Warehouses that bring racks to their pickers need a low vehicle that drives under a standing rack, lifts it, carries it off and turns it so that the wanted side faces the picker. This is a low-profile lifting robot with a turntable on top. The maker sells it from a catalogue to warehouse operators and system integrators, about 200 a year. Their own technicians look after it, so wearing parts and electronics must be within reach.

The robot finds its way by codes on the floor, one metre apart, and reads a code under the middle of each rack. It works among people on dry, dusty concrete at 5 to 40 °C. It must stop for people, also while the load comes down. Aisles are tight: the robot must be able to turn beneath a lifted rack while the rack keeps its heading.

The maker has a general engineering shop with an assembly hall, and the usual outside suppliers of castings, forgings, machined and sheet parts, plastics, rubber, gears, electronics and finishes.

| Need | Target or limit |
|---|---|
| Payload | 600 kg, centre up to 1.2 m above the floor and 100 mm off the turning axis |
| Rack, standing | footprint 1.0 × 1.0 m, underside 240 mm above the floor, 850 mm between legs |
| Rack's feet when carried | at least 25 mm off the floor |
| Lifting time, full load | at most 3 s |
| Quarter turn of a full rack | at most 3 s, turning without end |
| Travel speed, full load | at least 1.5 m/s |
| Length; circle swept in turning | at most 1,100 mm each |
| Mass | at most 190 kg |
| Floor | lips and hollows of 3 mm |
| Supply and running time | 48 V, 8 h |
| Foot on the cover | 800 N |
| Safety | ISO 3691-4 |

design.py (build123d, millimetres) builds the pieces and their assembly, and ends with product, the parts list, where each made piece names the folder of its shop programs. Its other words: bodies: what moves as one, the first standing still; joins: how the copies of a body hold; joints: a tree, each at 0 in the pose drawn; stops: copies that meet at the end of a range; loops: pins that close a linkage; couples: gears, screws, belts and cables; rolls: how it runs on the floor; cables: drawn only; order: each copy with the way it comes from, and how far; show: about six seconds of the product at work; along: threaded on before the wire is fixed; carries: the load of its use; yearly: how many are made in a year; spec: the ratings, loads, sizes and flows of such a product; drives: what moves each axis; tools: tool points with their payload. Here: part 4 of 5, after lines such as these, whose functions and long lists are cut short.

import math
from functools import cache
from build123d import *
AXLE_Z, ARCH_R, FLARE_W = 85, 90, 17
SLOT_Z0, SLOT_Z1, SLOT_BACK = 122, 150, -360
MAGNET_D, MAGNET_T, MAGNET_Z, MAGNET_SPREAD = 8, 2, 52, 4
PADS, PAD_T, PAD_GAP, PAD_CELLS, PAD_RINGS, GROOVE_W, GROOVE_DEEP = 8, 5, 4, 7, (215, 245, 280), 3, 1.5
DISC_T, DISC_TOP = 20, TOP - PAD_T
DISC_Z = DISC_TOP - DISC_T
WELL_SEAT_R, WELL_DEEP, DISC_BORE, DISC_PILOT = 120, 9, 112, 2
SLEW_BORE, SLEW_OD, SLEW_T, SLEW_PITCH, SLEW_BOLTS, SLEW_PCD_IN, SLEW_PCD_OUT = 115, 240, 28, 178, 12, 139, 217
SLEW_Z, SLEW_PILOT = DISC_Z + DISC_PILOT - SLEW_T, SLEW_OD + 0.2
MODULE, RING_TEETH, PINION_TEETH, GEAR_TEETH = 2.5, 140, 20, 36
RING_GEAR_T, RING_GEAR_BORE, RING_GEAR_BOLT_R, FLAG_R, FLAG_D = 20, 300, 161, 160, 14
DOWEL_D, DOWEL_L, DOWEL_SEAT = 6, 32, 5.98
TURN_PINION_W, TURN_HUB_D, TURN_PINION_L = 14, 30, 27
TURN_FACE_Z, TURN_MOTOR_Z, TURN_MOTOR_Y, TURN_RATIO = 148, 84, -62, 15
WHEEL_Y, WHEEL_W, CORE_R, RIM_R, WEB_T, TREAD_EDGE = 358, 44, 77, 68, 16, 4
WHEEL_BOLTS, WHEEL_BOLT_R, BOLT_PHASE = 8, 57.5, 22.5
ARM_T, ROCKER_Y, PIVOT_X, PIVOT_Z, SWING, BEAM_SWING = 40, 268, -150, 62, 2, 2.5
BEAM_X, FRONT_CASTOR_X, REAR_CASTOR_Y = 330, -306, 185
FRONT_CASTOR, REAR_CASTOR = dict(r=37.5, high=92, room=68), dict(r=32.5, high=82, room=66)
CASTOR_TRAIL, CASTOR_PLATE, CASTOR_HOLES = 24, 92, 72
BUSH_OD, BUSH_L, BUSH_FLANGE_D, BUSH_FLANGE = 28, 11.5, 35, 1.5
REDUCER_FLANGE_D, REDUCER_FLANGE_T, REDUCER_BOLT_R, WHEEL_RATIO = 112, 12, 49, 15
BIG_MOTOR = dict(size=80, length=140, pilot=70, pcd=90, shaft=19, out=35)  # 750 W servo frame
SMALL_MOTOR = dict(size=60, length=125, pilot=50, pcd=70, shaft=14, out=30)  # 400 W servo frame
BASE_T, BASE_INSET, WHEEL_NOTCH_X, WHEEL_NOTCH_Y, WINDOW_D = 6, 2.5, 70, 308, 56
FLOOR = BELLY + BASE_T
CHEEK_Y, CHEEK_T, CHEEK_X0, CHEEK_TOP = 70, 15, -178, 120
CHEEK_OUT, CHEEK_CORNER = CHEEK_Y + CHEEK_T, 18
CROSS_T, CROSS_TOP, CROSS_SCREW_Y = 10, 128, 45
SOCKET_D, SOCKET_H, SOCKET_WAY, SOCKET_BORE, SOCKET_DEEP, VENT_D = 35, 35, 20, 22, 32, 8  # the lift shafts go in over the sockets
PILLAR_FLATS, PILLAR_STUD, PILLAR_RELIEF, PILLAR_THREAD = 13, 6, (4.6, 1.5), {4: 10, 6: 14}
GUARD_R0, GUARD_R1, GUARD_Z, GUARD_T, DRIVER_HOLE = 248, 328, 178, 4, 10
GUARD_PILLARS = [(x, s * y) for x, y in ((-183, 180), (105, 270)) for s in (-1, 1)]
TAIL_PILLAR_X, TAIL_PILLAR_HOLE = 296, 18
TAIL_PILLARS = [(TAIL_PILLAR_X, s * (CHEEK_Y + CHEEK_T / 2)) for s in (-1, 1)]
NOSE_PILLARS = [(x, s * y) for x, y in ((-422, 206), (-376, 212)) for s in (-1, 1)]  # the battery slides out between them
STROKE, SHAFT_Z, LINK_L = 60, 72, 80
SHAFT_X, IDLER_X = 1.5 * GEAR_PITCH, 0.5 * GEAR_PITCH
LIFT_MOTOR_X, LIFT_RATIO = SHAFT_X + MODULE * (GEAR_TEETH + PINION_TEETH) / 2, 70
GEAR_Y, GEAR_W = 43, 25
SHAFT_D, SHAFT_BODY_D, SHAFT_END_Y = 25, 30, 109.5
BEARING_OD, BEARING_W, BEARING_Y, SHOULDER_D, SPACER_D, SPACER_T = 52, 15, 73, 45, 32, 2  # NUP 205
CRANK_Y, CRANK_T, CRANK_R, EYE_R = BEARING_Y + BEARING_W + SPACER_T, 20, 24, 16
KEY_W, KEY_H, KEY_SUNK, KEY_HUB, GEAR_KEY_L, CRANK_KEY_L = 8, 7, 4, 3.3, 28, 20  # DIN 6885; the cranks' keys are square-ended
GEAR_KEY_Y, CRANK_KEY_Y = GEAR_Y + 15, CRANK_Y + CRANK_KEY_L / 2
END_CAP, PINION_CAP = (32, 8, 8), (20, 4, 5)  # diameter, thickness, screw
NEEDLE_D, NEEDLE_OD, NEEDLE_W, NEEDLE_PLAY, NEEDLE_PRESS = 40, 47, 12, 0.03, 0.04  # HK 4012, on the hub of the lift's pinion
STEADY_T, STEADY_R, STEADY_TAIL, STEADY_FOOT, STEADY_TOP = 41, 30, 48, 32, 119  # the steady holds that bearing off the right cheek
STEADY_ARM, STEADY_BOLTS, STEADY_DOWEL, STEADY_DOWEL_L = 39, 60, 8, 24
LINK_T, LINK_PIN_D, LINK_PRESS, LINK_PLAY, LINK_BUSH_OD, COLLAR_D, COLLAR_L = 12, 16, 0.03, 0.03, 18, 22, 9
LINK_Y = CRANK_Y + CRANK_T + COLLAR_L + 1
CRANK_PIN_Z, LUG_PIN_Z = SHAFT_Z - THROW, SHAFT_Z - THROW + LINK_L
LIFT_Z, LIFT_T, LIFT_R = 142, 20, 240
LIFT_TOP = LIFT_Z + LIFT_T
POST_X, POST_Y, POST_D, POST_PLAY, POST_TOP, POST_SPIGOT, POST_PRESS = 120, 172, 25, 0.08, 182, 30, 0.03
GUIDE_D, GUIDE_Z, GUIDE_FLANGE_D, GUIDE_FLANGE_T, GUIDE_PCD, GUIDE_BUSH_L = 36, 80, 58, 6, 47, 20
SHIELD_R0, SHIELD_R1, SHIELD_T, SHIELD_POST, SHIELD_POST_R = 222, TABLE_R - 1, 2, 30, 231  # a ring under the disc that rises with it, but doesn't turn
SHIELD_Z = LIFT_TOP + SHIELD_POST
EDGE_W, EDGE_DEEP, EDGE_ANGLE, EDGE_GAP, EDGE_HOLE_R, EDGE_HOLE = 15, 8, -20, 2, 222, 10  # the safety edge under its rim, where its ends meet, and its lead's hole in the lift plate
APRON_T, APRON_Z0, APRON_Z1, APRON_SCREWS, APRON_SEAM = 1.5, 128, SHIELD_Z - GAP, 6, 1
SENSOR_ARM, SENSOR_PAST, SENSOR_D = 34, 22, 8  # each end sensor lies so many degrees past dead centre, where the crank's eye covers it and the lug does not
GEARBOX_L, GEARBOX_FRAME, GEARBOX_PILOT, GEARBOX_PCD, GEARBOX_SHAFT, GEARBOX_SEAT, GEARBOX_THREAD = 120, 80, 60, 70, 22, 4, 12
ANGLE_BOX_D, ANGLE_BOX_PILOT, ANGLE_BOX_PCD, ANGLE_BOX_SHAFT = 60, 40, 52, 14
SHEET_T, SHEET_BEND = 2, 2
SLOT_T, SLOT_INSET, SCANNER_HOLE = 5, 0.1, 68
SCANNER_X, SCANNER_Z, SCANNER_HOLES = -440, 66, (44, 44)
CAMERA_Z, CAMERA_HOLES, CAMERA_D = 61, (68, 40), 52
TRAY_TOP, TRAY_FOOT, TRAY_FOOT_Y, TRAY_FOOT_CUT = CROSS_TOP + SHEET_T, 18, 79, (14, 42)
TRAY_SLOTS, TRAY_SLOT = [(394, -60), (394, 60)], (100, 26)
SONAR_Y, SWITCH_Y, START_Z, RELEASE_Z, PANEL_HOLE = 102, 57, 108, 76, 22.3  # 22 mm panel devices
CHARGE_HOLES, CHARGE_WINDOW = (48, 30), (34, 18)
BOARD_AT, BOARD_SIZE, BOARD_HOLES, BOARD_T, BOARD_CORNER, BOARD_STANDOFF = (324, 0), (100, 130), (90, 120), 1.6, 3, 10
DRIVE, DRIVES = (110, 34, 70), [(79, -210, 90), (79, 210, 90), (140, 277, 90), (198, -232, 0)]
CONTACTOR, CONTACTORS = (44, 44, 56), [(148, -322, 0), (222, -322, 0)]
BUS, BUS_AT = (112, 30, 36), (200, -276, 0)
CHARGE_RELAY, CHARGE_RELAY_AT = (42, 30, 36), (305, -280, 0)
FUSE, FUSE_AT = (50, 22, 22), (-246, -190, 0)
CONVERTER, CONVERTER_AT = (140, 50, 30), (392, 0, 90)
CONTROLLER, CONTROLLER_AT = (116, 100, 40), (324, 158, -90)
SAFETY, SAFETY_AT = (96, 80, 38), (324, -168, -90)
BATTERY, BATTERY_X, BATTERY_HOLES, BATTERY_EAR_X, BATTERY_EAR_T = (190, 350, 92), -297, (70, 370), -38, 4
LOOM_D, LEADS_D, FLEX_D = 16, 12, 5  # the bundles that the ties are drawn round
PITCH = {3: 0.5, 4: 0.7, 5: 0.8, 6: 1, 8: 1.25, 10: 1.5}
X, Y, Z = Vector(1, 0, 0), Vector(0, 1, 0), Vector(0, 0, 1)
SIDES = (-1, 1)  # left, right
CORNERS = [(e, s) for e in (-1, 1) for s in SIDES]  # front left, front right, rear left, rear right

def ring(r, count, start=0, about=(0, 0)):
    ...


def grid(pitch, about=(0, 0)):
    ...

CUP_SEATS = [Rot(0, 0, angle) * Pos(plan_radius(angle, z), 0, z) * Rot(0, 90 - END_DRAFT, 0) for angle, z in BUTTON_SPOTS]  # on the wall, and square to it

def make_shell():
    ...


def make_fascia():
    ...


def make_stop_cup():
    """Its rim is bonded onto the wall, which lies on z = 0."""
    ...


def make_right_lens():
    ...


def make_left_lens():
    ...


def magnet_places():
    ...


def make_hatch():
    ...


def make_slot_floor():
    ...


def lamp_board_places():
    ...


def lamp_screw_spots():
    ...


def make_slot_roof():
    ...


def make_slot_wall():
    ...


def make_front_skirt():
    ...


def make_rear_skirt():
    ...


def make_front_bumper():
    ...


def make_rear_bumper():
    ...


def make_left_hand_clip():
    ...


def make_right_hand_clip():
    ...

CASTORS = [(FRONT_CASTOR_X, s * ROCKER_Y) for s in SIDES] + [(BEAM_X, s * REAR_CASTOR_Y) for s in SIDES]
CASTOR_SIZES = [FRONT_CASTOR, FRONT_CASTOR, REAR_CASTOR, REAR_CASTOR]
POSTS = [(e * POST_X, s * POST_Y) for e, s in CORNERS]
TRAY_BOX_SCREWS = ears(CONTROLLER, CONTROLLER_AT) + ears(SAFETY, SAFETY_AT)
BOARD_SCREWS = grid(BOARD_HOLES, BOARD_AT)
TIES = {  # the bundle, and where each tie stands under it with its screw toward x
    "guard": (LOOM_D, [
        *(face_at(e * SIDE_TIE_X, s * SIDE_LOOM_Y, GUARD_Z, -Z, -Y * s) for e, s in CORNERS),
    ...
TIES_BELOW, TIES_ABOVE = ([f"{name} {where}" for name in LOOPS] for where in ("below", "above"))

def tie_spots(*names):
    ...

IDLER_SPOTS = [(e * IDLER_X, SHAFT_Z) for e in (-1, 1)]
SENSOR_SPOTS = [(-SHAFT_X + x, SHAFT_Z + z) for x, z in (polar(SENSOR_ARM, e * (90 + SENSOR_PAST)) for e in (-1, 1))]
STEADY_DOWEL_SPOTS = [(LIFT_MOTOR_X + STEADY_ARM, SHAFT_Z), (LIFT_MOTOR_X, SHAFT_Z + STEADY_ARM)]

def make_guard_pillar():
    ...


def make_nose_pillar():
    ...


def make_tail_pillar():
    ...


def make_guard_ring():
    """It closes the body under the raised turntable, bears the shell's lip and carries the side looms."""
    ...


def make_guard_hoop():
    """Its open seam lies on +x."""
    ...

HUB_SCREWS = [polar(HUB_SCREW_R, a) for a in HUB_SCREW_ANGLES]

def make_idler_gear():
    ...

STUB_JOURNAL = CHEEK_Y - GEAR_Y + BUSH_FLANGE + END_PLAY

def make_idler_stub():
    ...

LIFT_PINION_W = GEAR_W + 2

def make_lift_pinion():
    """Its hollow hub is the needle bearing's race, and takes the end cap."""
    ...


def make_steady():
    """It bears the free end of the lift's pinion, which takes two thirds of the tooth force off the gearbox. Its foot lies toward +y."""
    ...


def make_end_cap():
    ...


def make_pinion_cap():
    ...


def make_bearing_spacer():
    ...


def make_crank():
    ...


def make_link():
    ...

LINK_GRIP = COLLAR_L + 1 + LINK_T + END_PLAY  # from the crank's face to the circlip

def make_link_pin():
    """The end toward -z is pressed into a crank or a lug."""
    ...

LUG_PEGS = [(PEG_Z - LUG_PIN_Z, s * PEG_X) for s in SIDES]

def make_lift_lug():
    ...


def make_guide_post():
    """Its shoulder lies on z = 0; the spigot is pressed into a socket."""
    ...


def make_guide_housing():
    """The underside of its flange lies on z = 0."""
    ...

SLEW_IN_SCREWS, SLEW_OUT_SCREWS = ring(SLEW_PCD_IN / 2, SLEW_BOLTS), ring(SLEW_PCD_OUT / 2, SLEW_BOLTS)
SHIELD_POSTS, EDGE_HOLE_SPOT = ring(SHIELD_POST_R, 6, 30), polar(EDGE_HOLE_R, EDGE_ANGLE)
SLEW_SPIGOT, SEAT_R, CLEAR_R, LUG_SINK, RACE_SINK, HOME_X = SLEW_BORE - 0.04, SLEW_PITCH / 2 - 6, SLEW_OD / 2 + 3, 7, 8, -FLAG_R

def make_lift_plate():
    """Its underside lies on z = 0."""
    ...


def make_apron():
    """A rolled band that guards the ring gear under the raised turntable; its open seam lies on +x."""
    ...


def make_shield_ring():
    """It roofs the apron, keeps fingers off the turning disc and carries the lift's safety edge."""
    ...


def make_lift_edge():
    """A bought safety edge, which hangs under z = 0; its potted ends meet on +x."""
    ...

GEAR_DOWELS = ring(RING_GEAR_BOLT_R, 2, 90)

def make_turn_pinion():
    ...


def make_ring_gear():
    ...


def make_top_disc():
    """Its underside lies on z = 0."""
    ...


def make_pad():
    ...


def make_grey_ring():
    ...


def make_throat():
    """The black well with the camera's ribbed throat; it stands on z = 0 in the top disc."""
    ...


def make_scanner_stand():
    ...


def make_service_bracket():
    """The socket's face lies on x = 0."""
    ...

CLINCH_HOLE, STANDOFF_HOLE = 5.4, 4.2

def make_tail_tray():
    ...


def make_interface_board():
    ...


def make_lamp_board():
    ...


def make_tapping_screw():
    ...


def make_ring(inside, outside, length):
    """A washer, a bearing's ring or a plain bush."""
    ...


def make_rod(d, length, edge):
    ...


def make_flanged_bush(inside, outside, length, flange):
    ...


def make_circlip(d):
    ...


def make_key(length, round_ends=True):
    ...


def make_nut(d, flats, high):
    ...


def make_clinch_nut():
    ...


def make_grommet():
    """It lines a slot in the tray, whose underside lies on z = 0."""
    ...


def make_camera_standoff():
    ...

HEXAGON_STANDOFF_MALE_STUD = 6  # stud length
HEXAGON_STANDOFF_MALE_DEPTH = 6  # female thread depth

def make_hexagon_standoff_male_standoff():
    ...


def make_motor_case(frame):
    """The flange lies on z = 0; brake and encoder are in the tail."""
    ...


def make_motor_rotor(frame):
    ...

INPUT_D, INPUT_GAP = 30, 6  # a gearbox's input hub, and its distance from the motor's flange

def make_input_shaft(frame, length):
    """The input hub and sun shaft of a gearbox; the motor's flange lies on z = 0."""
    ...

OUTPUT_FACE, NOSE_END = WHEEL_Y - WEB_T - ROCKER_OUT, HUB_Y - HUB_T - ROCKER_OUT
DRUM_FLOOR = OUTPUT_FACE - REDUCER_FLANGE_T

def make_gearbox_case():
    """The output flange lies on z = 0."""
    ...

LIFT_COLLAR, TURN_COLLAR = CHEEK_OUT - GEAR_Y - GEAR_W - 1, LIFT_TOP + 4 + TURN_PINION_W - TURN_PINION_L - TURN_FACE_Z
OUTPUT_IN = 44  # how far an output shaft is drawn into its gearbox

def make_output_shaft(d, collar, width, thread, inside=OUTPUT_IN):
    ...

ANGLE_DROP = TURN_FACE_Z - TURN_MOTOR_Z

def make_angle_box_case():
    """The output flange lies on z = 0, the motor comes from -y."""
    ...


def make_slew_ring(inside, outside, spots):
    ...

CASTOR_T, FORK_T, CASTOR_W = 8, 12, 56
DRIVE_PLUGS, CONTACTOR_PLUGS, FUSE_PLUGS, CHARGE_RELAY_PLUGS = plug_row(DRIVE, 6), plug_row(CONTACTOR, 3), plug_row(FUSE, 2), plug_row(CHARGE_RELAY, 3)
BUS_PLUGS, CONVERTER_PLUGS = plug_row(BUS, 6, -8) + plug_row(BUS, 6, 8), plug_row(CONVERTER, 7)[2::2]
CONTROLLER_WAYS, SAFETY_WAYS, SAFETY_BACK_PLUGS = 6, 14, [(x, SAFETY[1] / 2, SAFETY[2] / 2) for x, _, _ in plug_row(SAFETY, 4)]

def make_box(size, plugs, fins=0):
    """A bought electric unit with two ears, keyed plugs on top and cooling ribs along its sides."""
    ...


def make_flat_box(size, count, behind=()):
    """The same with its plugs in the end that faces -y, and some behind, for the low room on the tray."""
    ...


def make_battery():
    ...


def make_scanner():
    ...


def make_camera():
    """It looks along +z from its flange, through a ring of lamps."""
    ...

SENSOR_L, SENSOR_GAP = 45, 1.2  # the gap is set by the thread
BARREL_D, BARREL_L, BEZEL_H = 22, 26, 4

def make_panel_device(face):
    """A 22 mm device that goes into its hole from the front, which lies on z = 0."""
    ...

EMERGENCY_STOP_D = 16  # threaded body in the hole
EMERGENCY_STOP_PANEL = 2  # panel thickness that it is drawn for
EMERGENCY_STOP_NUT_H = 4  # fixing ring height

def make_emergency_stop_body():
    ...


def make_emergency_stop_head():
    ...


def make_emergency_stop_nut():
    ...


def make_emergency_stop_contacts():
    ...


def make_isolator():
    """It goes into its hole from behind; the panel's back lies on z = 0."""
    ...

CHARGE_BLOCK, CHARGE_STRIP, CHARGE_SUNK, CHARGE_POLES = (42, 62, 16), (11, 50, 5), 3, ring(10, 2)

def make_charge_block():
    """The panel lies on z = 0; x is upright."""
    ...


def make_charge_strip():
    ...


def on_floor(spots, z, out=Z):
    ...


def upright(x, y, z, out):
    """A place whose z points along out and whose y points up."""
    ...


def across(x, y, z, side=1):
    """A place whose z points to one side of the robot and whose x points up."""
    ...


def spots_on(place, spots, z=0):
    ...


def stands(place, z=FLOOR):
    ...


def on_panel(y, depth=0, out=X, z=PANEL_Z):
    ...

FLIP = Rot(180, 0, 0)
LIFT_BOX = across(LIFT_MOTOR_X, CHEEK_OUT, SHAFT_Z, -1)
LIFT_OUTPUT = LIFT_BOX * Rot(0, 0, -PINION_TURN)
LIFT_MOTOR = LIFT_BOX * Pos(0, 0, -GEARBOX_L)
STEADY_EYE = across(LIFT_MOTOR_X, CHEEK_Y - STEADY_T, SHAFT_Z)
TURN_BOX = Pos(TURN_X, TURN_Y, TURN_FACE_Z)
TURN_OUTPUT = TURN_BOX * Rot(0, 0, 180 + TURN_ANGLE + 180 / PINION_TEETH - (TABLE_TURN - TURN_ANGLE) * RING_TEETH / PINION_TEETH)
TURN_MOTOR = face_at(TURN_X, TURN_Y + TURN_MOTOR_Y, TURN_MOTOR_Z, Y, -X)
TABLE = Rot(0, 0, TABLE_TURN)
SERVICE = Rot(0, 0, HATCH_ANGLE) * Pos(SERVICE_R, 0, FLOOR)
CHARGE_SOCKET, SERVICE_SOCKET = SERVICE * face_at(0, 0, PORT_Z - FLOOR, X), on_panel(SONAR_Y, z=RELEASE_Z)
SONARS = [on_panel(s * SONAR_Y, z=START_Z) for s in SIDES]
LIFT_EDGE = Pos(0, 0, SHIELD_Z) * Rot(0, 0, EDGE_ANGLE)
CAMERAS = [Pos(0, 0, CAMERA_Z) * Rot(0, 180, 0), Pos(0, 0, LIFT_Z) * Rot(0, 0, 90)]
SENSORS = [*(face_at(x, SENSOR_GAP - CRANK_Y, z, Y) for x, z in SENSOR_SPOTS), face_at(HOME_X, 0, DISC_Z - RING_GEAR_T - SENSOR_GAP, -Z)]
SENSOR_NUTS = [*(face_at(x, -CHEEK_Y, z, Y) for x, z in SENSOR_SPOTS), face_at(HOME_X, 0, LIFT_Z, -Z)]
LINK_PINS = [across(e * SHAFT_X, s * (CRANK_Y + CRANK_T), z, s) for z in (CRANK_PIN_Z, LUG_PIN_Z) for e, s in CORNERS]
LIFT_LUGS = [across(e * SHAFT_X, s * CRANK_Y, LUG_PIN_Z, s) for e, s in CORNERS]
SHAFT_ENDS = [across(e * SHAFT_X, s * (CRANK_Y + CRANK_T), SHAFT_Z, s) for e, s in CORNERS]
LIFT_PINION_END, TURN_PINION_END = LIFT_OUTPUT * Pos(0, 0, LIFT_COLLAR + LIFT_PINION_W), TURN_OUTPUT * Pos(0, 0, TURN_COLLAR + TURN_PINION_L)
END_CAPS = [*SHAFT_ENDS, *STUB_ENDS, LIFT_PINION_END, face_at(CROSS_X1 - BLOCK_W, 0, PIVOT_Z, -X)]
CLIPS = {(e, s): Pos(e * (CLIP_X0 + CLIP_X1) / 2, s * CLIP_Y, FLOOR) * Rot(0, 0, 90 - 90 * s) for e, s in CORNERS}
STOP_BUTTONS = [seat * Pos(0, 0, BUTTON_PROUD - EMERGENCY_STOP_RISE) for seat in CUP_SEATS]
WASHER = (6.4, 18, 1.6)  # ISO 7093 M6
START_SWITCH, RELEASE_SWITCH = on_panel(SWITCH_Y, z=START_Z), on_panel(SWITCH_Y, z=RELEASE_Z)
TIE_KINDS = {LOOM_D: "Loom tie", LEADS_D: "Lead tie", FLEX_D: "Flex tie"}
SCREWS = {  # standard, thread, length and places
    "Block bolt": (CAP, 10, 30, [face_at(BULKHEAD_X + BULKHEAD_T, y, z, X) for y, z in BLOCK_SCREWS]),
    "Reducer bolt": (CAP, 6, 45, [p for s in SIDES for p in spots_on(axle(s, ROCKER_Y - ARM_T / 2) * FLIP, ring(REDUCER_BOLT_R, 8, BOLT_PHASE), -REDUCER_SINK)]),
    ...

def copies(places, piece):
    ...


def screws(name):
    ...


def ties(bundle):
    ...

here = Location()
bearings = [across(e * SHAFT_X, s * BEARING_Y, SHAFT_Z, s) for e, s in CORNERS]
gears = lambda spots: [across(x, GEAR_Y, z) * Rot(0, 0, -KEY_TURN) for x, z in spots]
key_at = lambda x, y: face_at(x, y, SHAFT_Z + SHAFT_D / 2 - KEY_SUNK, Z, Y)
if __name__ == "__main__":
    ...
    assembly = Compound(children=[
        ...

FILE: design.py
        *copies(bearings, make_ring(35.3, BEARING_OD, BEARING_W)),  # Bearing outer
        *copies(bearings, make_ring(SHAFT_D, 34.7, BEARING_W)),  # Bearing inner
        *copies([p * Pos(0, 0, BEARING_W) for p in bearings], make_bearing_spacer()),  # Bearing spacer
        *copies([key_at(e * SHAFT_X, s * CRANK_KEY_Y) for e, s in CORNERS], make_key(CRANK_KEY_L, False)),  # Crank key
        *copies([p * Pos(0, 0, -CRANK_T) for p in SHAFT_ENDS], make_crank()),  # Crank
        *copies(END_CAPS, make_end_cap()),  # End cap
        *copies(gears(IDLER_SPOTS), make_idler_gear()),  # Idler gear
        *copies([across(x, CHEEK_Y - STUB_JOURNAL, z) for x, z in IDLER_SPOTS], make_idler_stub()),  # Idler stub
        LIFT_BOX * make_gearbox_case(),  # Lift gearbox-1
        LIFT_MOTOR * make_input_shaft(BIG_MOTOR, GEARBOX_L - OUTPUT_IN - 0.2),  # Lift gearbox input-1
        LIFT_OUTPUT * make_output_shaft(GEARBOX_SHAFT, LIFT_COLLAR, LIFT_PINION_W, END_CAP[2]),  # Lift gearbox output-1
        LIFT_OUTPUT * Pos(0, 0, LIFT_COLLAR) * make_lift_pinion(),  # Lift pinion-1
        Pos(0, CHEEK_Y - STEADY_T / 2, 0) * make_steady(),  # Steady-1
        STEADY_EYE * make_ring(NEEDLE_D, NEEDLE_OD, NEEDLE_W),  # Needle bearing-1
        *copies([across(x, CHEEK_OUT - 1, z, -1) for x, z in STEADY_DOWEL_SPOTS], make_rod(STEADY_DOWEL, STEADY_DOWEL_L, 0.8)),  # Steady dowel
        *copies(LINK_PINS, make_link_pin()),  # Link pin
        *copies([across(e * SHAFT_X, s * LINK_Y, CRANK_PIN_Z, s) for e, s in CORNERS], make_link()),  # Link
        *copies([p * Pos(0, 0, COLLAR_L + 1) * FLIP for p in LINK_PINS], make_flanged_bush(LINK_PIN_D, LINK_BUSH_OD, 12, 24)),  # Link bush
        *copies([p * Pos(0, 0, LINK_GRIP) for p in LINK_PINS], make_circlip(LINK_PIN_D)),  # Link circlip
        *copies(LIFT_LUGS, make_lift_lug()),  # Lift lug
        *copies([p for lug in LIFT_LUGS for p in spots_on(lug, LUG_PEGS, CRANK_T - DOWEL_L)], make_rod(DOWEL_D, DOWEL_L, 0.6)),  # Lug peg
        *copies(on_floor(POSTS, FLOOR + SOCKET_H), make_guide_post()),  # Guide post
        *copies(on_floor(POSTS, LIFT_TOP), make_guide_housing()),  # Guide housing
        *copies(on_floor(POSTS, GUIDE_Z), make_ring(POST_D, BUSH_OD, GUIDE_BUSH_L)),  # Guide bush
        Pos(0, 0, LIFT_Z) * make_lift_plate(),  # Lift plate-1
        Pos(0, 0, APRON_Z0) * make_apron(),  # Apron-1
        *copies(on_floor(SHIELD_POSTS, LIFT_TOP), make_hexagon_standoff_male_standoff()),  # Shield standoff
        Pos(0, 0, SHIELD_Z) * make_shield_ring(),  # Shield ring-1
        LIFT_EDGE * make_lift_edge(),  # Lift edge-1
        Pos(0, 0, SLEW_Z) * make_slew_ring(SLEW_BORE, SLEW_PITCH - 0.2, SLEW_IN_SCREWS),  # Slewing inner race-1
        TABLE * Pos(0, 0, SLEW_Z) * make_slew_ring(SLEW_PITCH + 0.2, SLEW_OD, SLEW_OUT_SCREWS),  # Slewing outer race-1
        TURN_BOX * make_angle_box_case(),  # Angle gearbox-1
        TURN_MOTOR * make_input_shaft(SMALL_MOTOR, 10 - TURN_MOTOR_Y),  # Angle gearbox input-1
        TURN_OUTPUT * make_output_shaft(ANGLE_BOX_SHAFT, TURN_COLLAR, TURN_PINION_L, PINION_CAP[2], ANGLE_DROP - INPUT_D / 2 - 0.5),  # Angle gearbox output-1
        TURN_MOTOR * make_motor_case(SMALL_MOTOR),  # Turn motor-1
        TURN_MOTOR * make_motor_rotor(SMALL_MOTOR),  # Turn rotor-1
        TURN_PINION_END * FLIP * make_turn_pinion(),  # Turn pinion-1
        TURN_PINION_END * make_pinion_cap(),  # Pinion cap-1
        TABLE * Pos(0, 0, DISC_Z - RING_GEAR_T) * make_ring_gear(),  # Ring gear-1
        *copies(spots_on(TABLE, GEAR_DOWELS, DISC_Z - RING_GEAR_T), make_rod(DOWEL_D, DOWEL_L, 0.6)),  # Dowel
        TABLE * Pos(0, 0, DISC_Z) * make_top_disc(),  # Top disc-1
        TABLE * Pos(0, 0, DISC_TOP - WELL_DEEP) * make_throat(),  # Throat-1
        TABLE * Pos(0, 0, DISC_TOP) * make_grey_ring(),  # Grey ring-1
        *copies([TABLE * Pos(0, 0, DISC_TOP) * Rot(0, 0, 360 * (k + 0.5) / PADS) for k in range(PADS)], make_pad()),  # Pad
        *copies(on_floor(GUARD_PILLARS, FLOOR), make_guard_pillar()),  # Guard pillar
        *copies(on_floor(TAIL_PILLARS, CHEEK_TOP), make_tail_pillar()),  # Tail pillar
        Pos(0, 0, GUARD_Z) * make_guard_ring(),  # Guard ring-1
        Pos(0, 0, GUARD_Z) * Rot(0, 0, EDGE_ANGLE) * make_guard_hoop(),  # Guard hoop-1
        *copies(on_floor(NOSE_PILLARS, FLOOR), make_nose_pillar()),  # Nose pillar
        here * make_shell(),  # Shell-1
        *copies(on_floor(NOSE_PILLARS, SLOT_Z0), make_ring(*WASHER)),  # Nose washer
        here * make_left_lens(),  # Left lens-1
        here * make_right_lens(),  # Right lens-1
        here * make_fascia(),  # Fascia-1
        Pos(0, 0, SLOT_Z0 - SLOT_T) * make_slot_floor(),  # Slot floor-1
        upright(SLOT_BACK, 0, SLOT_Z0, X) * make_slot_wall(),  # Slot wall-1
        Pos(0, 0, SLOT_Z1) * make_slot_roof(),  # Slot roof-1
        here * make_hatch(),  # Hatch-1
        *copies(magnet_places(), make_rod(MAGNET_D, MAGNET_T, 0.2)),  # Magnet
        here * make_front_skirt(),  # Front skirt-1
        here * make_rear_skirt(),  # Rear skirt-1
        here * make_front_bumper(),  # Front bumper-1
        here * make_rear_bumper(),  # Rear bumper-1
        *copies([CLIPS[e, s] for e, s in CORNERS if e == s], make_left_hand_clip()),  # Left-hand clip
        *copies([CLIPS[e, s] for e, s in CORNERS if e != s], make_right_hand_clip()),  # Right-hand clip
        Pos(BATTERY_X, 0, FLOOR) * make_battery(),  # Battery-1
        *copies(map(stands, DRIVES), make_box(DRIVE, DRIVE_PLUGS, 10)),  # Servo drive
        *copies(map(stands, CONTACTORS), make_box(CONTACTOR, CONTACTOR_PLUGS)),  # Contactor
        stands(BUS_AT) * make_box(BUS, BUS_PLUGS),  # Bus block-1
        stands(FUSE_AT) * make_box(FUSE, FUSE_PLUGS),  # Main fuse-1
        stands(CONVERTER_AT) * make_box(CONVERTER, CONVERTER_PLUGS, 12),  # Converter-1
        stands(CHARGE_RELAY_AT) * make_box(CHARGE_RELAY, CHARGE_RELAY_PLUGS),  # Charge relay-1
        here * make_tail_tray(),  # Tail tray-1
        *copies(on_floor(TRAY_SLOTS, CROSS_TOP), make_grommet()),  # Grommet
        *ties(LOOM_D),  # Loom tie
        *ties(LEADS_D),  # Lead tie
        *ties(FLEX_D),  # Flex tie
        *copies(on_floor(TRAY_BOX_SCREWS, CROSS_TOP, -Z) + on_floor(tie_spots("tray"), TRAY_TOP), make_clinch_nut()),  # Clinch nut
        *copies(on_floor(BOARD_SCREWS, CROSS_TOP), make_ring(3, STANDOFF_HOLE, BOARD_STANDOFF)),  # Board standoff
        Pos(*BOARD_AT, CROSS_TOP + BOARD_STANDOFF) * make_interface_board(),  # Interface board-1
        stands(CONTROLLER_AT, TRAY_TOP) * make_flat_box(CONTROLLER, CONTROLLER_WAYS),  # Controller-1
        stands(SAFETY_AT, TRAY_TOP) * make_flat_box(SAFETY, SAFETY_WAYS, SAFETY_BACK_PLUGS),  # Safety relay-1
        *copies(CUP_SEATS, make_stop_cup()),  # Stop cup
        *copies(STOP_BUTTONS, make_emergency_stop_body()),  # Stop switch
        *copies(STOP_BUTTONS, make_emergency_stop_head()),  # Stop mushroom
        *copies(STOP_BUTTONS, make_emergency_stop_nut()),  # Stop nut
        *copies(STOP_BUTTONS, make_emergency_stop_contacts()),  # Stop contacts
        START_SWITCH * make_panel_device("button"),  # Start switch-1
        START_SWITCH * make_rod(18, BEZEL_H + 1, 0.5),  # Start button-1
        RELEASE_SWITCH * make_panel_device("selector"),  # Brake release-1
        on_panel(-SWITCH_Y, SHEET_T) * make_isolator(),  # Isolator-1
        *copies([on_panel(-SWITCH_Y), *(p * Pos(0, 0, -SHEET_T) * FLIP for p in (START_SWITCH, RELEASE_SWITCH, SERVICE_SOCKET, *SONARS, CHARGE_SOCKET))], make_nut(BARREL_D, 26, 4)),  # Panel nut
        on_panel(0) * make_charge_block(),  # Charge block-1
        *copies(spots_on(on_panel(0), CHARGE_POLES, CHARGE_BLOCK[2] - CHARGE_SUNK), make_charge_strip()),  # Charge contact
        SERVICE * make_service_bracket(),  # Service bracket-1
        CHARGE_SOCKET * make_panel_device("inlet"),  # Charge socket-1
        SERVICE_SOCKET * make_panel_device("socket"),  # Service socket-1
        *copies(SONARS, make_panel_device("sonar")),  # Rear sensor
        Pos(SCANNER_X, 0, FLOOR) * make_scanner_stand(),  # Scanner stand-1
        Pos(SCANNER_X, 0, SCANNER_Z) * make_scanner(),  # Scanner-1
        *copies(CAMERAS, make_camera()),  # Camera
        *copies(on_floor(grid(CAMERA_HOLES), FLOOR), make_camera_standoff()),  # Camera standoff
        *copies(SENSORS, make_rod(SENSOR_D, SENSOR_L, 0.5)),  # Sensor
        *copies(SENSOR_NUTS, make_nut(SENSOR_D, 13, 4)),  # Sensor nut
        *copies([Pos(0, 0, SLOT_Z1 + SLOT_T) * p for p in lamp_board_places()], make_lamp_board()),  # Lamp board
        *copies(on_floor(lamp_screw_spots(), SLOT_Z1 + SLOT_T + BOARD_T), make_tapping_screw()),  # Lamp screw
        *screws("Block bolt"),  # Block bolt
        *screws("Reducer bolt"),  # Reducer bolt
        *screws("Motor screw"),  # Motor screw
        *screws("Shoe screw"),  # Shoe screw
        *screws("Castor bolt"),  # Castor bolt
        *screws("Wheel bolt"),  # Wheel bolt
        *screws("Hub screw"),  # Hub screw
        *screws("End screw"),  # End screw
        *screws("Pinion screw"),  # Pinion screw
        *screws("Gearbox bolt"),  # Gearbox bolt
        *screws("Steady bolt"),  # Steady bolt
        *screws("Angle box screw"),  # Angle box screw
        *screws("Lug bolt"),  # Lug bolt
        *screws("Guide screw"),  # Guide screw
        *screws("Inner race bolt"),  # Inner race bolt
        *screws("Outer race bolt"),  # Outer race bolt
        *screws("Gear bolt"),  # Gear bolt
        *screws("Ring screw"),  # Ring screw
        *screws("Throat screw"),  # Throat screw
        *screws("Apron screw"),  # Apron screw
        *screws("Shield screw"),  # Shield screw
        *screws("Camera screw"),  # Camera screw
        *screws("Guard screw"),  # Guard screw
        *screws("Tie screw"),  # Tie screw
        *screws("Shell screw"),  # Shell screw
        *screws("Nose screw"),  # Nose screw
        *screws("Skirt screw"),  # Skirt screw
        *screws("Clip screw"),  # Clip screw
        *screws("Liner screw"),  # Liner screw
        *screws("Unit screw"),  # Unit screw
        *screws("Bracket screw"),  # Bracket screw
        *screws("Scanner screw"),  # Scanner screw
        *screws("Charge screw"),  # Charge screw
        *screws("Battery bolt"),  # Battery bolt
        *screws("Board screw"),  # Board screw
    ])


# ======================= The product =======================
def n(piece, *numbers):
    return [f"{piece}-{k}" for k in numbers]


def run(piece, first, last):
    return n(piece, *range(first, last + 1))


def part(screw, k=0, of=1):
    """The k-th of so many equal shares of a kind of screw."""
    count = len(SCREWS[screw][3]) // of
    return run(screw, k * count + 1, (k + 1) * count)


def tie_copies(*names):
    """The ties of these places, and their screws."""
    every = [(name, bundle) for name, (bundle, places) in TIES.items() for _ in places]
    picked = [(k + 1, bundle) for k, (name, bundle) in enumerate(every) if name in names]
    return [f"{TIE_KINDS[bundle]}-{[d for _, d in every[:k]].count(bundle)}" for k, bundle in picked], [f"Tie screw-{k}" for k, _ in picked]


def put(what, way, travel):
    return {"put": [what] if isinstance(what, str) else what, "from": list(way), "travel": travel}


def path(what, *moves):
    return {"put": [what] if isinstance(what, str) else what, "path": [list(m) for m in moves]}


def group(name, first, *steps):
    return {"group": name, "steps": [{"put": [first] if isinstance(first, str) else first}, *steps]}


def threads(d, spots, z0, z1, male=False, pitch=None):
    return [{"male": male, "d": d, "pitch": pitch or PITCH[d], "from": [x, y, z0], "to": [x, y, z1]} for x, y in spots]


def bought(name, finish, grams, material="steel", tapped_holes=()):
    return {"bought": name, "finish": finish, "material": material, "grams": grams, **({"threads": list(tapped_holes)} if tapped_holes else {})}


def hinge(name, on, moves, at, axis, **more):
    return {"name": name, "type": "hinge", "on": on, "moves": moves, "at": list(at), "axis": list(axis), **more}


S235, ALU, GEAR_STEEL, SHAFT_STEEL = "mild steel S235", "aluminium 6061-T6", "case-hardening steel 16MnCr5", "alloy steel 42CrMo4"
BLACK, WHITE = "black paint", "white paint"
MADE = {
    **dict.fromkeys(("Base plate", "Left cheek", "Right cheek", "Bulkhead", "Cross plate", "Post socket", "Side lug", "Front rail", "Rear rail", "Shell yoke", "Tail lug"), (S235, BLACK)),
    **dict.fromkeys(("Pivot block", "Rocker", "Rear beam", "Guide housing", "Lift plate"), (ALU, "aluminium")),
    **dict.fromkeys(("Guard pillar", "Nose pillar", "Tail pillar"), ("free-cutting steel 11SMnPb30", "zinc steel")),
    **dict.fromkeys(("Shaft gear", "Idler gear", "Lift pinion", "Turn pinion", "Pivot pin", "Beam pin", "Idler stub", "Link pin"), (GEAR_STEEL, "ground steel")),
    **dict.fromkeys(("Crank", "Link", "Lift lug", "Castor shoe", "End cap", "Pinion cap", "Steady"), ("structural steel S355", "zinc steel")),
    **dict.fromkeys(("Bearing spacer", "Scanner stand", "Service bracket"), ("steel DC01", "zinc steel")),
    **dict.fromkeys(("Arch liner", "Tail tray"), ("steel DC01", BLACK)),
    **dict.fromkeys(("Front skirt", "Rear skirt"), ("steel DC01", WHITE)),
    **dict.fromkeys(("Left-hand clip", "Right-hand clip"), ("steel DC01", "#4a4a4c paint")),
    **dict.fromkeys(("Fascia", "Slot floor", "Slot wall", "Slot roof", "Throat"), ("ABS", "black plastic")),
    **dict.fromkeys(("Left lens", "Right lens"), ("PA12", "white plastic")),
    **dict.fromkeys(("Interface board", "Lamp board"), ("FR4", "green plastic")),
    **dict.fromkeys(("Top disc", "Wheel core"), (ALU, BLACK)),
    **dict.fromkeys(("Apron", "Guard ring", "Guard hoop", "Shield ring"), ("aluminium 5052-H32", BLACK)),
    "Shell": ("ABS", WHITE),
    "Hatch": ("PA12", "black plastic"),
    "Stop cup": ("PA12", "yellow plastic"),
    "Stop sleeve": ("TPU", "black rubber"),
    "Hub cap": (ALU, "polished aluminium"),
    "Grey ring": ("aluminium 5052-H32", "#7d7b7c paint"),
    "Pad": ("rubber NBR", "#363636 rubber"),
    "Tread": ("TPU", "black rubber"),
    "Stop pad": ("rubber NBR", "black rubber"),
    "Lift shaft": (SHAFT_STEEL, "ground steel"),
    "Stop pin": (SHAFT_STEEL, "blackened steel"),
    "Ring gear": ("steel C45", "blackened steel"),
    "Guide post": ("hardened shaft steel", "ground steel"),
}

PLANNED = {  # the threads of made pieces all take bought screws, but for the sensors' fine ones and the pillars' studs
    "Left cheek": [{"male": False, "d": SENSOR_D, "pitch": 1, "from": [x, 0, z], "to": [x, -CHEEK_T, z]} for x, z in SENSOR_SPOTS] + threads(6, [(TAIL_PILLAR_X, -CHEEK_T / 2)], CHEEK_TOP, CHEEK_TOP - PILLAR_STUD - 2),
    "Right cheek": threads(6, [(TAIL_PILLAR_X, CHEEK_T / 2)], CHEEK_TOP, CHEEK_TOP - PILLAR_STUD - 2),
    "Lift plate": threads(SENSOR_D, [(HOME_X, 0)], 0, LIFT_T, pitch=1),
    "Base plate": threads(6, GUARD_PILLARS + NOSE_PILLARS, 0, BASE_T),
    **dict.fromkeys(("Guard pillar", "Nose pillar", "Tail pillar"), threads(6, [(0, 0)], -PILLAR_STUD, 0, True)),
}
CENTRE = [(0, 0)]
SERVO_WHEEL, SERVO_LIFT = (f"servo motor 80 frame, 48 V 750 W 20 A, 2.39 N m at 3000 rpm, with 24 V spring brake of {brake} N m and sine-cosine safety encoder" for brake in (0.6, 2.5))  # the wheels' weaker brakes don't tip a tall load
SERVO_400 = "servo motor 60 frame, 48 V 400 W 11 A, 1.27 N m at 3000 rpm, with 24 V spring brake of 1.5 N m and 2500-line encoder"
REDUCER = "planetary hub reducer 15:1, 110 N m, with sealed taper roller bearings for 5 kN"
GEARBOX_RATED, GEARBOX_PEAK = 140, 250  # N m
GEARBOX = f"planetary gearbox {GEARBOX_FRAME} frame, {LIFT_RATIO}:1, {GEARBOX_RATED} N m, {GEARBOX_PEAK} N m peak, with taper roller bearings for 5.5 kN"
ANGLE_BOX = "right-angle planetary gearbox 60 frame, 15:1, 40 N m, 64 N m peak"
SLEWING = "sealed crossed roller bearing 115 x 240 x 28, both rings tapped M8, static 135 kN"
BIG_CASTOR, CASTOR = (f"twin-wheel swivel castor {2 * size['r']:g} polyurethane, {size['high']} high, plate 92 x 92 with holes on 72 x 72, 300 kg" for size in (FRONT_CASTOR, REAR_CASTOR))
ROLLER = "cylindrical roller bearing NUP 205 E, 25 x 52 x 15, greased, static 27 kN"
STOP = "emergency stop button 16 mm, 30 mm head, twist release, 2 NC"
START = "lit push button 22 mm, 24 V, 1 NO"
CHARGE = "charging contact block, two poles, 60 V 30 A, with a reed switch that the dock's magnet closes"
BARREL = threads(BARREL_D, CENTRE, -BARREL_L, 0, True, 1.5)
BOUGHT = {
    "Servo motor": bought(SERVO_WHEEL, BLACK, 3090, "aluminium"),
    "Servo rotor": bought(SERVO_WHEEL, "ground steel", 310),
    "Lift motor": bought(SERVO_LIFT, BLACK, 3090, "aluminium"),
    "Lift rotor": bought(SERVO_LIFT, "ground steel", 310),
    "Turn motor": bought(SERVO_400, BLACK, 1600, "aluminium"),
    "Turn rotor": bought(SERVO_400, "ground steel", 150),
    "Hub reducer": bought(REDUCER, "blackened steel", 1700, tapped_holes=threads(6, ring(REDUCER_BOLT_R, 8, BOLT_PHASE), 0, REDUCER_FLANGE_T)),
    "Reducer input": bought(REDUCER, "ground steel", 300),
    "Reducer output": bought(REDUCER, "blackened steel", 2200, tapped_holes=threads(6, ring(WHEEL_BOLT_R, WHEEL_BOLTS, BOLT_PHASE), OUTPUT_FACE, DRUM_FLOOR) + threads(3, HUB_SCREWS, NOSE_END, NOSE_END - 9)),
    "Lift gearbox": bought(GEARBOX, "blackened steel", 3200, tapped_holes=threads(6, ring(GEARBOX_PCD / 2, 4, 45), 0, -GEARBOX_THREAD) + threads(5, ring(BIG_MOTOR["pcd"] / 2, 4, 45), -GEARBOX_L, 15 - GEARBOX_L)),
    "Lift gearbox input": bought(GEARBOX, "ground steel", 250),
    "Lift gearbox output": bought(GEARBOX, "ground steel", 400, tapped_holes=threads(8, CENTRE, LIFT_COLLAR + LIFT_PINION_W - 0.5, LIFT_COLLAR + LIFT_PINION_W - 20.5)),
    "Angle gearbox": bought(ANGLE_BOX, "aluminium", 1350, tapped_holes=threads(5, ring(ANGLE_BOX_PCD / 2, 4, 45), 0, -10) + [{"male": False, "d": 5, "pitch": 0.8, "from": [x, TURN_MOTOR_Y, z], "to": [x, TURN_MOTOR_Y + 15, z]} for x, z in ring(SMALL_MOTOR["pcd"] / 2, 4, 45, (0, -ANGLE_DROP))]),
    "Angle gearbox input": bought(ANGLE_BOX, "ground steel", 250),
    "Angle gearbox output": bought(ANGLE_BOX, "ground steel", 300, tapped_holes=threads(5, CENTRE, TURN_COLLAR + TURN_PINION_L - 0.5, TURN_COLLAR + TURN_PINION_L - 13)),
    "Slewing inner race": bought(SLEWING, "ground steel", 2830, "bearing steel", threads(8, SLEW_IN_SCREWS, 0, SLEW_T)),
    "Slewing outer race": bought(SLEWING, "ground steel", 3970, "bearing steel", threads(8, SLEW_OUT_SCREWS, SLEW_T, 0)),
    "Front castor plate": bought(BIG_CASTOR, "zinc steel", 490),
    "Front castor fork": bought(BIG_CASTOR, "zinc steel", 400),
    "Front castor wheels": bought(BIG_CASTOR, "dark grey rubber", 560, "polyurethane on steel"),
    "Castor plate": bought(CASTOR, "zinc steel", 490),
    "Castor fork": bought(CASTOR, "zinc steel", 360),
    "Castor wheels": bought(CASTOR, "dark grey rubber", 420, "polyurethane on steel"),
    "Bearing outer": bought(ROLLER, "ground steel", 95, "bearing steel"),
    "Bearing inner": bought(ROLLER, "ground steel", 45, "bearing steel"),
    "Needle bearing": bought("drawn cup needle bearing HK4012, 40 x 47 x 12, static 24 kN", "bright steel", 30, "bearing steel"),
    "Bush": bought("flanged composite bush 25 x 28 x 11.5, flange 35", "tin-plated steel", 14, "mild steel strip with sintered bronze and PTFE lining"),
    "Link bush": bought("flanged composite bush 16 x 18 x 12, flange 24", "tin-plated steel", 6, "mild steel strip with sintered bronze and PTFE lining"),
    "Guide bush": bought("wrapped composite bush 25 x 28 x 20", "tin-plated steel", 19, "mild steel strip with sintered bronze and PTFE lining"),
    "Pivot circlip": {**bought("shaft circlip DIN 471 25 x 1.2, groove 23.9 x 1.3", "blackened spring steel", 1.8, "spring steel"), "flexible": True},
    "Link circlip": {**bought("shaft circlip DIN 471 16 x 1, groove 15.2 x 1.1", "blackened spring steel", 0.7, "spring steel"), "flexible": True},
    "Gear key": bought("parallel key DIN6885 A 8 x 7 x 28, steel C45", "bright steel", 12, "steel C45"),
    "Crank key": bought("parallel key DIN6885 B 8 x 7 x 20, steel C45", "bright steel", 9, "steel C45"),
    "Nose washer": bought("large washer ISO 7093 M6 x 18", "zinc steel", 3),
    **{name: bought(f"cable tie 3.6 x 150, screw eye M4, nylon, 180 N, drawn round {bundle}", "white plastic", 0.8, "PA6") for bundle, name in TIE_KINDS.items()},
    "Grommet": {**bought("oval rubber grommet for a 100 x 26 slot in a 2 mm panel", "black rubber", 4, "rubber EPDM"), "flexible": True},
    **dict.fromkeys(("Dowel", "Lug peg"), {"bought": f"ISO2338 {DOWEL_D}x{DOWEL_L}"}),
    "Steady dowel": {"bought": f"ISO2338 {STEADY_DOWEL}x{STEADY_DOWEL_L}"},
    "Magnet": {"bought": f"MAGNET {MAGNET_D}x{MAGNET_T}"},
    "Clinch nut": {"bought": "CLINCH M4"},
    "Board standoff": {"bought": f"STANDOFF M3x{BOARD_STANDOFF}"},
    "Sensor nut": {"bought": "ISO4035 M8x1"},
    "Lamp screw": {"bought": "TAPPING 2.2x6.5"},
    "Panel nut": bought("panel nut M22 x 1.5", "grey plastic", 3, "PA6", threads(BARREL_D, CENTRE, 0, 4, pitch=1.5)),
    "Camera standoff": bought("hexagon standoff M4 x 40, male and female", "nickel", 11, "brass", threads(4, CENTRE, 0, -BASE_T, True) + threads(4, CENTRE, CAMERA_Z - FLOOR, CAMERA_Z - FLOOR - 10)),
    "Shield standoff": bought("male-female hexagon standoff M3 x 30 + 6, 5.5 across flats, brass", "brass", 6.7, "brass", threads(3, CENTRE, -0.75, -HEXAGON_STANDOFF_MALE_STUD, True) + threads(3, CENTRE, SHIELD_POST, SHIELD_POST - HEXAGON_STANDOFF_MALE_DEPTH)),
    "Lift edge": bought("safety edge 15 x 8, 8k2, 1950 long with potted ends", "black rubber", 220, "rubber EPDM"),
    "Front bumper": bought("safety edge 15 x 8, 8k2, 950 long with potted ends", "black rubber", 110, "rubber EPDM"),
    "Rear bumper": bought("safety edge 15 x 8, 8k2, 880 long with potted ends", "black rubber", 100, "rubber EPDM"),
    "Battery": bought("lithium-ion battery 48 V 35 Ah, 60 A, 13 x 7 cells of 5 Ah, steel case with handle, protection board, thermistors, CAN and a fused charging plug", "#2f4f7f paint", 11000),
    "Servo drive": bought("servo drive 48 V 20 A, 60 A peak with a settable limit, CANopen, with two-channel safe torque off, quick-stop input, encoder output and a brake output on a supply of its own", "#33363b paint", 380, "aluminium"),
    "Contactor": bought("DC contactor 100 A, 24 V coil, with mirror contact", "black plastic", 190, "PA6"),
    "Bus block": bought("two-pole distribution block 100 A with seven 58 V blade fuses and a precharge resistor", "grey plastic", 190, "PA6"),
    "Charge relay": bought("DC power relay 60 V 40 A, 24 V coil", "black plastic", 70, "PA6"),
    "Main fuse": bought("bolt-down fuse 58 V 70 A in its holder", "black plastic", 60, "PA6"),
    "Converter": bought("DC-DC converter 48 V to 24 V 150 W, fused input, with a low-voltage cut-out and an input that overrides it", "aluminium", 380, "aluminium"),
    "Controller": bought("navigation controller 24 V 15 W with gyro, Ethernet switch, CAN and dual-band Wi-Fi", "#24282e paint", 700, "aluminium"),
    "Safety relay": bought("programmable safety relay 24 V 6 W with speed monitoring of two encoders, two-channel inputs for stop buttons, edges, rear sensors and scanner, timed 2 A outputs and CAN", "yellow plastic", 300, "PA6"),
    "Stop switch": bought(STOP, "black plastic", 5, "pa6", threads(EMERGENCY_STOP_D, CENTRE, -9.5, -0.5, True, 1)),
    "Stop mushroom": bought(STOP, "red plastic", 6, "pa6"),
    "Stop nut": bought(STOP, "grey plastic", 1.5, "pa6", threads(EMERGENCY_STOP_D, CENTRE, -EMERGENCY_STOP_PANEL - EMERGENCY_STOP_NUT_H, -EMERGENCY_STOP_PANEL, pitch=1)),
    "Stop contacts": bought(STOP, "grey plastic", 5, "pa6"),
    "Start switch": bought(START, "stainless steel", 22, "stainless steel", BARREL),
    "Start button": bought(START, "green plastic", 2, "PC"),
    "Brake release": bought("selector switch 22 mm, two positions, 24 V, 2 NO and 2 NC", "black plastic", 25, "PA6", BARREL),
    "Isolator": bought("battery isolator switch 48 V 100 A", "red plastic", 90, "PA6", threads(BARREL_D, CENTRE, 0, 12, True, 1.5)),
    "Charge block": bought(CHARGE, "black plastic", 60, "PA6", threads(4, [(x, y) for y, x in grid(CHARGE_HOLES)], 0, 9)),
    "Charge contact": bought(CHARGE, "copper", 14, "copper"),
    "Charge socket": bought("charging socket 22 mm, two sunk poles, 60 V 20 A", "black plastic", 25, "PA6", BARREL),
    "Rear sensor": bought("ultrasonic sensor 22 mm, 30 to 1500 mm, 24 V, with a tested switching output", "black plastic", 25, "PA6", BARREL),
    "Service socket": bought("RJ45 panel socket 22 mm", "black plastic", 20, "PA6", BARREL),
    "Scanner": bought("safety laser scanner 24 V 4 W, 275 degrees, two OSSD outputs, eight field sets on paired inputs, Ethernet", "#3a3a38 plastic", 480, "aluminium", threads(4, grid(SCANNER_HOLES), 0, 9)),
    "Camera": bought("code-reading camera with ring light, 24 V 4 W, Ethernet", "black plastic", 190, "aluminium"),
    "Sensor": bought("inductive sensor M8 x 1, range 2 mm, 24 V PNP", "stainless steel", 15, "stainless steel", threads(SENSOR_D, CENTRE, 0, SENSOR_L, True, 1)),
}
SCREW_FINISHES = {"Hub screw": "stainless steel", "Shell screw": WHITE}
PIECES = {
    **{name: {"folder": name.lower().replace(" ", "_").replace("-", "_"), "material": material, "finish": finish, **({"threads": PLANNED[name]} if name in PLANNED else {})} for name, (material, finish) in MADE.items()},
    **BOUGHT,
    **{name: {"bought": f"{standard} M{d}x{length}", "finish": SCREW_FINISHES.get(name, "blackened steel")} for name, (standard, d, length, places) in SCREWS.items()},
}

HANDS, ENDS = ("left", "right"), ("front", "rear")
CORNER_NAMES = [f"{end} {hand}" for end in ENDS for hand in HANDS]
castor = lambda what, k: f"{'Front castor' if k < 2 else 'Castor'} {what}-{k % 2 + 1}"
carried_castor = lambda k: [*n("Castor shoe", k + 1), castor("plate", k), *part("Shoe screw", k, 4), *part("Castor bolt", k, 4)]
BODIES = {"frame": ["Base plate-1"]}
for k, hand in enumerate(HANDS):
    BODIES[f"{hand} rocker"] = [*(f"{p}-{k + 1}" for p in ("Rocker", "Servo motor", "Hub reducer")), *n("Bush", 2 * k + 1, 2 * k + 2), *part("Reducer bolt", k, 2), *part("Motor screw", k, 4), *carried_castor(k)]
    BODIES[f"{hand} wheel"] = [*(f"{p}-{k + 1}" for p in ("Reducer output", "Wheel core", "Tread", "Hub cap")), *part("Wheel bolt", k, 2), *part("Hub screw", k, 2)]
    BODIES[f"{hand} rotor"] = [f"Servo rotor-{k + 1}", f"Reducer input-{k + 1}"]
BODIES["beam"] = ["Rear beam-1", *n("Bush", 5, 6), *carried_castor(2), *carried_castor(3)]
for k, end in enumerate(ENDS):
    pair = ("Bearing inner", "Bearing spacer", "Crank key", "Crank", "End cap", "End screw", "Link pin", "Link circlip")
    BODIES[f"{end} shaft"] = [*(f"{p}-{k + 1}" for p in ("Lift shaft", "Shaft gear", "Gear key")), *(c for p in pair for c in n(p, 2 * k + 1, 2 * k + 2))]
    BODIES[f"{end} idler"] = [f"Idler gear-{k + 1}", *n("Bush", 2 * k + 7, 2 * k + 8)]
for k, corner in enumerate(CORNER_NAMES):
    BODIES[f"{corner} fork"], BODIES[f"{corner} castor"] = [castor("fork", k)], [castor("wheels", k)]
    BODIES[f"{corner} link"] = [f"Link-{k + 1}", *n("Link bush", k + 1, k + 5)]
BODIES["lift pinion"] = ["Lift gearbox output-1", "Lift pinion-1", "End cap-7", "End screw-7"]
BODIES["lift rotor"] = ["Lift rotor-1", "Lift gearbox input-1"]
BODIES["lift frame"] = [
    *("Lift plate-1", "Apron-1", "Slewing inner race-1", "Angle gearbox-1", "Turn motor-1", "Camera-2", "Sensor-3", "Sensor nut-3", "Shield ring-1", "Lift edge-1"),
    *(c for p in ("Lift lug", "Guide housing", "Guide bush") for c in run(p, 1, 4)), *run("Lug peg", 1, 8), *run("Shield standoff", 1, len(SHIELD_POSTS)),
    *run("Link pin", 5, 8), *run("Link circlip", 5, 8), *part("Motor screw", 3, 4), *part("Camera screw", 1, 2), *(c for kind in tie_copies(*TIES_ABOVE) for c in kind),
    *(c for s in ("Lug bolt", "Guide screw", "Inner race bolt", "Apron screw", "Angle box screw", "Shield screw") for c in part(s)),
]
BODIES["turn pinion"] = ["Angle gearbox output-1", "Turn pinion-1", "Pinion cap-1", "Pinion screw-1"]
BODIES["turn rotor"] = ["Turn rotor-1", "Angle gearbox input-1"]
BODIES["turntable"] = ["Top disc-1", "Slewing outer race-1", "Ring gear-1", "Throat-1", "Grey ring-1", *n("Dowel", 1, 2), *run("Pad", 1, PADS), *(c for s in ("Outer race bolt", "Gear bolt", "Ring screw", "Throat screw") for c in part(s))]

JOINTS = [  # rockers and beam follow an uneven floor
    *(hinge(f"{hand} rocker", "frame", f"{hand} rocker", (PIVOT_X, s * ROCKER_Y, PIVOT_Z), Y, range=[-SWING, SWING], holds_by="load") for hand, s in zip(HANDS, SIDES)),
    *(hinge(f"{hand} {what}", f"{hand} rocker", f"{hand} {what}", (0, s * y, AXLE_Z), -Y) for what, y in (("wheel", WHEEL_Y - WHEEL_W / 2), ("rotor", ROCKER_Y)) for hand, s in zip(HANDS, SIDES)),
    hinge("beam", "frame", "beam", (BEAM_X, 0, PIVOT_Z), X, range=[-BEAM_SWING, BEAM_SWING], holds_by="load"),
    *(hinge(f"{corner} swivel", on, f"{corner} fork", (x, y, size["high"] - CASTOR_T), Z) for corner, on, (x, y), size in zip(CORNER_NAMES, ("left rocker", "right rocker", "beam", "beam"), CASTORS, CASTOR_SIZES)),
    *(hinge(f"{corner} castor", f"{corner} fork", f"{corner} castor", (x + CASTOR_TRAIL, y, size["r"]), -Y) for corner, (x, y), size in zip(CORNER_NAMES, CASTORS, CASTOR_SIZES)),
    hinge("lift", "frame", "rear shaft", (SHAFT_X, 0, SHAFT_Z), Y, range=[0, 180]),  # half a turn of the cranks gives the stroke
    hinge("front shaft", "frame", "front shaft", (-SHAFT_X, 0, SHAFT_Z), Y),
    *(hinge(f"{end} idler", "frame", f"{end} idler", (x, GEAR_Y + GEAR_W / 2, z), Y) for end, (x, z) in zip(ENDS, IDLER_SPOTS)),
    *(hinge(name, "frame", name, (LIFT_MOTOR_X, y, SHAFT_Z), Y) for name, y in (("lift pinion", CHEEK_OUT), ("lift rotor", CHEEK_OUT + GEARBOX_L))),
    *(hinge(f"{corner} link", f"{corner.split()[0]} shaft", f"{corner} link", (e * SHAFT_X, s * (LINK_Y + LINK_T / 2), CRANK_PIN_Z), Y) for corner, (e, s) in zip(CORNER_NAMES, CORNERS)),
    {"name": "stroke", "type": "slide", "on": "frame", "moves": "lift frame", "at": [POST_X, POST_Y, GUIDE_Z + GUIDE_BUSH_L / 2], "axis": [0, 0, 1], "range": [0, STROKE]},
    hinge("turntable", "lift frame", "turntable", (0, 0, SLEW_Z + SLEW_T / 2), Z),
    hinge("turn pinion", "lift frame", "turn pinion", TURN_BOX.position, Z),
    hinge("turn rotor", "lift frame", "turn rotor", TURN_MOTOR.position, Y),
]
LIFT_STAGE = GEAR_TEETH / PINION_TEETH
COUPLES = [
    *({"follows": f"{hand} rotor", "drive": f"{hand} wheel", "ratio": -WHEEL_RATIO, "between": [f"Reducer input-{k + 1}", f"Reducer output-{k + 1}"], "unit": True} for k, hand in enumerate(HANDS)),
    {"follows": "rear idler", "drive": "lift", "ratio": -1, "between": ["Idler gear-2", "Shaft gear-2"]},
    {"follows": "front idler", "drive": "rear idler", "ratio": -1, "between": ["Idler gear-1", "Idler gear-2"]},
    {"follows": "front shaft", "drive": "front idler", "ratio": -1, "between": ["Shaft gear-1", "Idler gear-1"]},
    {"follows": "lift pinion", "drive": "lift", "ratio": -LIFT_STAGE, "between": ["Lift pinion-1", "Shaft gear-2"]},
    {"follows": "lift rotor", "drive": "lift pinion", "ratio": LIFT_RATIO, "between": ["Lift gearbox input-1", "Lift gearbox output-1"], "unit": True},
    {"follows": "turn pinion", "drive": "turntable", "ratio": -RING_TEETH / PINION_TEETH, "between": ["Turn pinion-1", "Ring gear-1"]},
    {"follows": "turn rotor", "drive": "turn pinion", "ratio": TURN_RATIO, "between": ["Angle gearbox input-1", "Angle gearbox output-1"], "unit": True},
]
SKIN_LUGS = [*run("Side lug", 1, 4), *n("Shell yoke", 1, 2), *n("Tail lug", 1, 2)]
JOINS = [
    *([c, "Base plate-1", "weld"] for c in ("Left cheek-1", "Right cheek-1", "Bulkhead-1", *n("Cross plate", 1, 2), *run("Post socket", 1, 4), *SKIN_LUGS, "Front rail-1", "Rear rail-1")),  # MAG fillets, dressed flush where a skirt lies on them
    *([c, f"{hand} cheek-1", "weld"] for c in ("Bulkhead-1", *n("Cross plate", 1, 2)) for hand in ("Left", "Right")),
    *([f"Stop pin-{k}", f"Pivot block-{k}", "press"] for k in (1, 2)),
    *([f"Stop sleeve-{k}", f"Stop pin-{k}", "glue"] for k in (1, 2)),
    *([c, "Base plate-1", "glue"] for c in n("Stop pad", 1, 2)),
    *([c, "Right cheek-1", "press"] for c in n("Bearing outer", 2, 4) + n("Steady dowel", 1, 2)),
    ["Needle bearing-1", "Steady-1", "press"],
    ["Guard hoop-1", "Guard ring-1", "weld"],  # short TIG stitches from below
    ["Lift edge-1", "Shield ring-1", "glue"],
    *([f"Stop cup-{k + 1}", c, "glue"] for k, c in enumerate(("Fascia-1", "Shell-1"))),
    *([f"Bush-{2 * k + j}", c, "press"] for k, c in enumerate(("Rocker-1", "Rocker-2", "Rear beam-1", "Idler gear-1", "Idler gear-2")) for j in (1, 2)),
    *(j for k in range(1, 5) for j in (
        [f"Guide post-{k}", f"Post socket-{k}", "press"],
        [f"Link pin-{k}", f"Crank-{k}", "press"],
        [f"Link pin-{k + 4}", f"Lift lug-{k}", "press"],
        *([c, f"Lift lug-{k}", "press"] for c in n("Lug peg", 2 * k - 1, 2 * k)),
        [f"Link bush-{k}", f"Link-{k}", "press"],
        [f"Link bush-{k + 4}", f"Link-{k}", "press"],
        [f"Guide bush-{k}", f"Guide housing-{k}", "press"],
        [f"Board standoff-{k}", "Tail tray-1", "press"],
    )),
    *([c, "Tail tray-1", "press"] for c in run("Clinch nut", 1, 5)),
    *([f"Link circlip-{k}", f"Link pin-{k}", "snap"] for k in range(1, 9)),
    *([f"Pivot circlip-{k + 1}", c, "snap"] for k, c in enumerate(n("Pivot pin", 1, 2) + n("Stop pin", 1, 2))),
    *([c, "Ring gear-1", "press"] for c in n("Dowel", 1, 2)),
    *([f"Tread-{k}", f"Wheel core-{k}", "overmould"] for k in (1, 2)),
    *([c, "Charge block-1", "press"] for c in n("Charge contact", 1, 2)),  # they come fixed in the bought block
    *([c, "Top disc-1", "glue"] for c in run("Pad", 1, PADS)),
    *([f"{end} bumper-1", f"{end} skirt-1", "glue"] for end in ("Front", "Rear")),
    *([f"{hand} lens-1", "Shell-1", "glue"] for hand in ("Left", "Right")),
    *([c, other, "glue"] for c in ("Slot floor-1", "Slot roof-1") for other in ("Slot wall-1", "Fascia-1")),  # solvent cement
    *([c, "Hatch-1", "glue"] for c in n("Magnet", 1, 2)),
    *([c, "Front skirt-1", "magnet"] for c in n("Magnet", 1, 2)),
]


def castor_steps(k):
    unit = [castor(p, k) for p in ("plate", "fork", "wheels")]
    return [put(f"Castor shoe-{k + 1}", -Z, 30), put(part("Shoe screw", k, 4), -Z, 30), put(unit, -Z, 40), put(part("Castor bolt", k, 4), -Z, 60)]


def rocker_steps(k, out):
    name, motor, reducer = f"{HANDS[k]} rocker", [f"Servo motor-{k + 1}", f"Servo rotor-{k + 1}"], [f"{p}-{k + 1}" for p in ("Hub reducer", "Reducer input", "Reducer output")]
    return [
        group(name, f"Rocker-{k + 1}", put(f"Bush-{2 * k + 1}", out, 20), put(f"Bush-{2 * k + 2}", -out, 20), put(reducer, out, 50), put(part("Reducer bolt", k, 2), -out, 60), put(motor, -out, 50), put(part("Motor screw", k, 4), -out, 150), *castor_steps(k)),
        put(f"@{name}", Z, 200), put(f"Pivot pin-{k + 1}", out, 150), path(f"Pivot circlip-{k + 1}", -out * 10, Z * 150),
        group(f"stop pin {k + 1}", f"Stop pin-{k + 1}", put(f"Stop sleeve-{k + 1}", out, 50)), put(f"@stop pin {k + 1}", out, 150), path(f"Pivot circlip-{k + 3}", -out * 10, Z * 150),
        put(f"Arch liner-{k + 1}", out, 50), put(part("Liner screw", k, 2), Z, 180),
        group(f"{HANDS[k]} wheel", f"Wheel core-{k + 1}", {"put": [f"Tread-{k + 1}"], "in_place": "poured"}),  # the tread is moulded onto its core in a tool
        put(f"@{HANDS[k]} wheel", out, 70), put(part("Wheel bolt", k, 2), out, 40), put(f"Hub cap-{k + 1}", out, 30), put(part("Hub screw", k, 2), out, 30),
    ]


def crank_steps(k):
    out, c = Y * CORNERS[k][1], k + 1
    return [
        path([f"Bearing outer-{c}", f"Bearing inner-{c}"], out * 40, Z * 150), path(f"Bearing spacer-{c}", out * 25, Z * 150), put(f"Crank key-{c}", Z, 100),
        group(f"crank {c}", f"Crank-{c}", put(f"Link pin-{c}", out, 30)), path(f"@crank {c}", out * 20.5, Z * 150),
        path(f"End cap-{c}", out * 10, Z * 150), path(f"End screw-{c}", out * 22, Z * 150),
        group(f"link {c}", f"Link-{c}", put(n("Link bush", c, c + 4), -out, 20), group(f"lug {c}", f"Lift lug-{c}", put(f"Link pin-{c + 4}", out, 30), put(n("Lug peg", 2 * c - 1, 2 * c), out, 40)), put(f"@lug {c}", -out, 30), put(f"Link circlip-{c + 4}", out, 10)),
        path(f"@link {c}", out * 16.8, Z * 150), path(f"Link circlip-{c}", out * 6, Z * 150),
    ]


def idler_steps(k):
    return [
        group(f"idler {k + 1}", f"Idler gear-{k + 1}", put(f"Bush-{2 * k + 7}", -Y, 20), put(f"Bush-{2 * k + 8}", Y, 20), put(f"Idler stub-{k + 1}", -Y, 60)),
        path(f"@idler {k + 1}", -Y * 56, X * (40 - 30 * k), Z * 150), path(f"End cap-{k + 5}", Y * 10, Z * 150), path(f"End screw-{k + 5}", Y * 22, Z * 150),
    ]


def button_steps(k):
    out = CUP_SEATS[k - 1].z_axis.direction
    return [group(f"stop {k}", f"Stop cup-{k}", put([f"Stop switch-{k}", f"Stop mushroom-{k}"], out, 50), put(f"Stop nut-{k}", -out, 30), put(f"Stop contacts-{k}", -out, 30)), put(f"@stop {k}", out, 80)]


def tie_steps(way, *names):
    return [put(kind, way, 150) for kind in tie_copies(*names)]
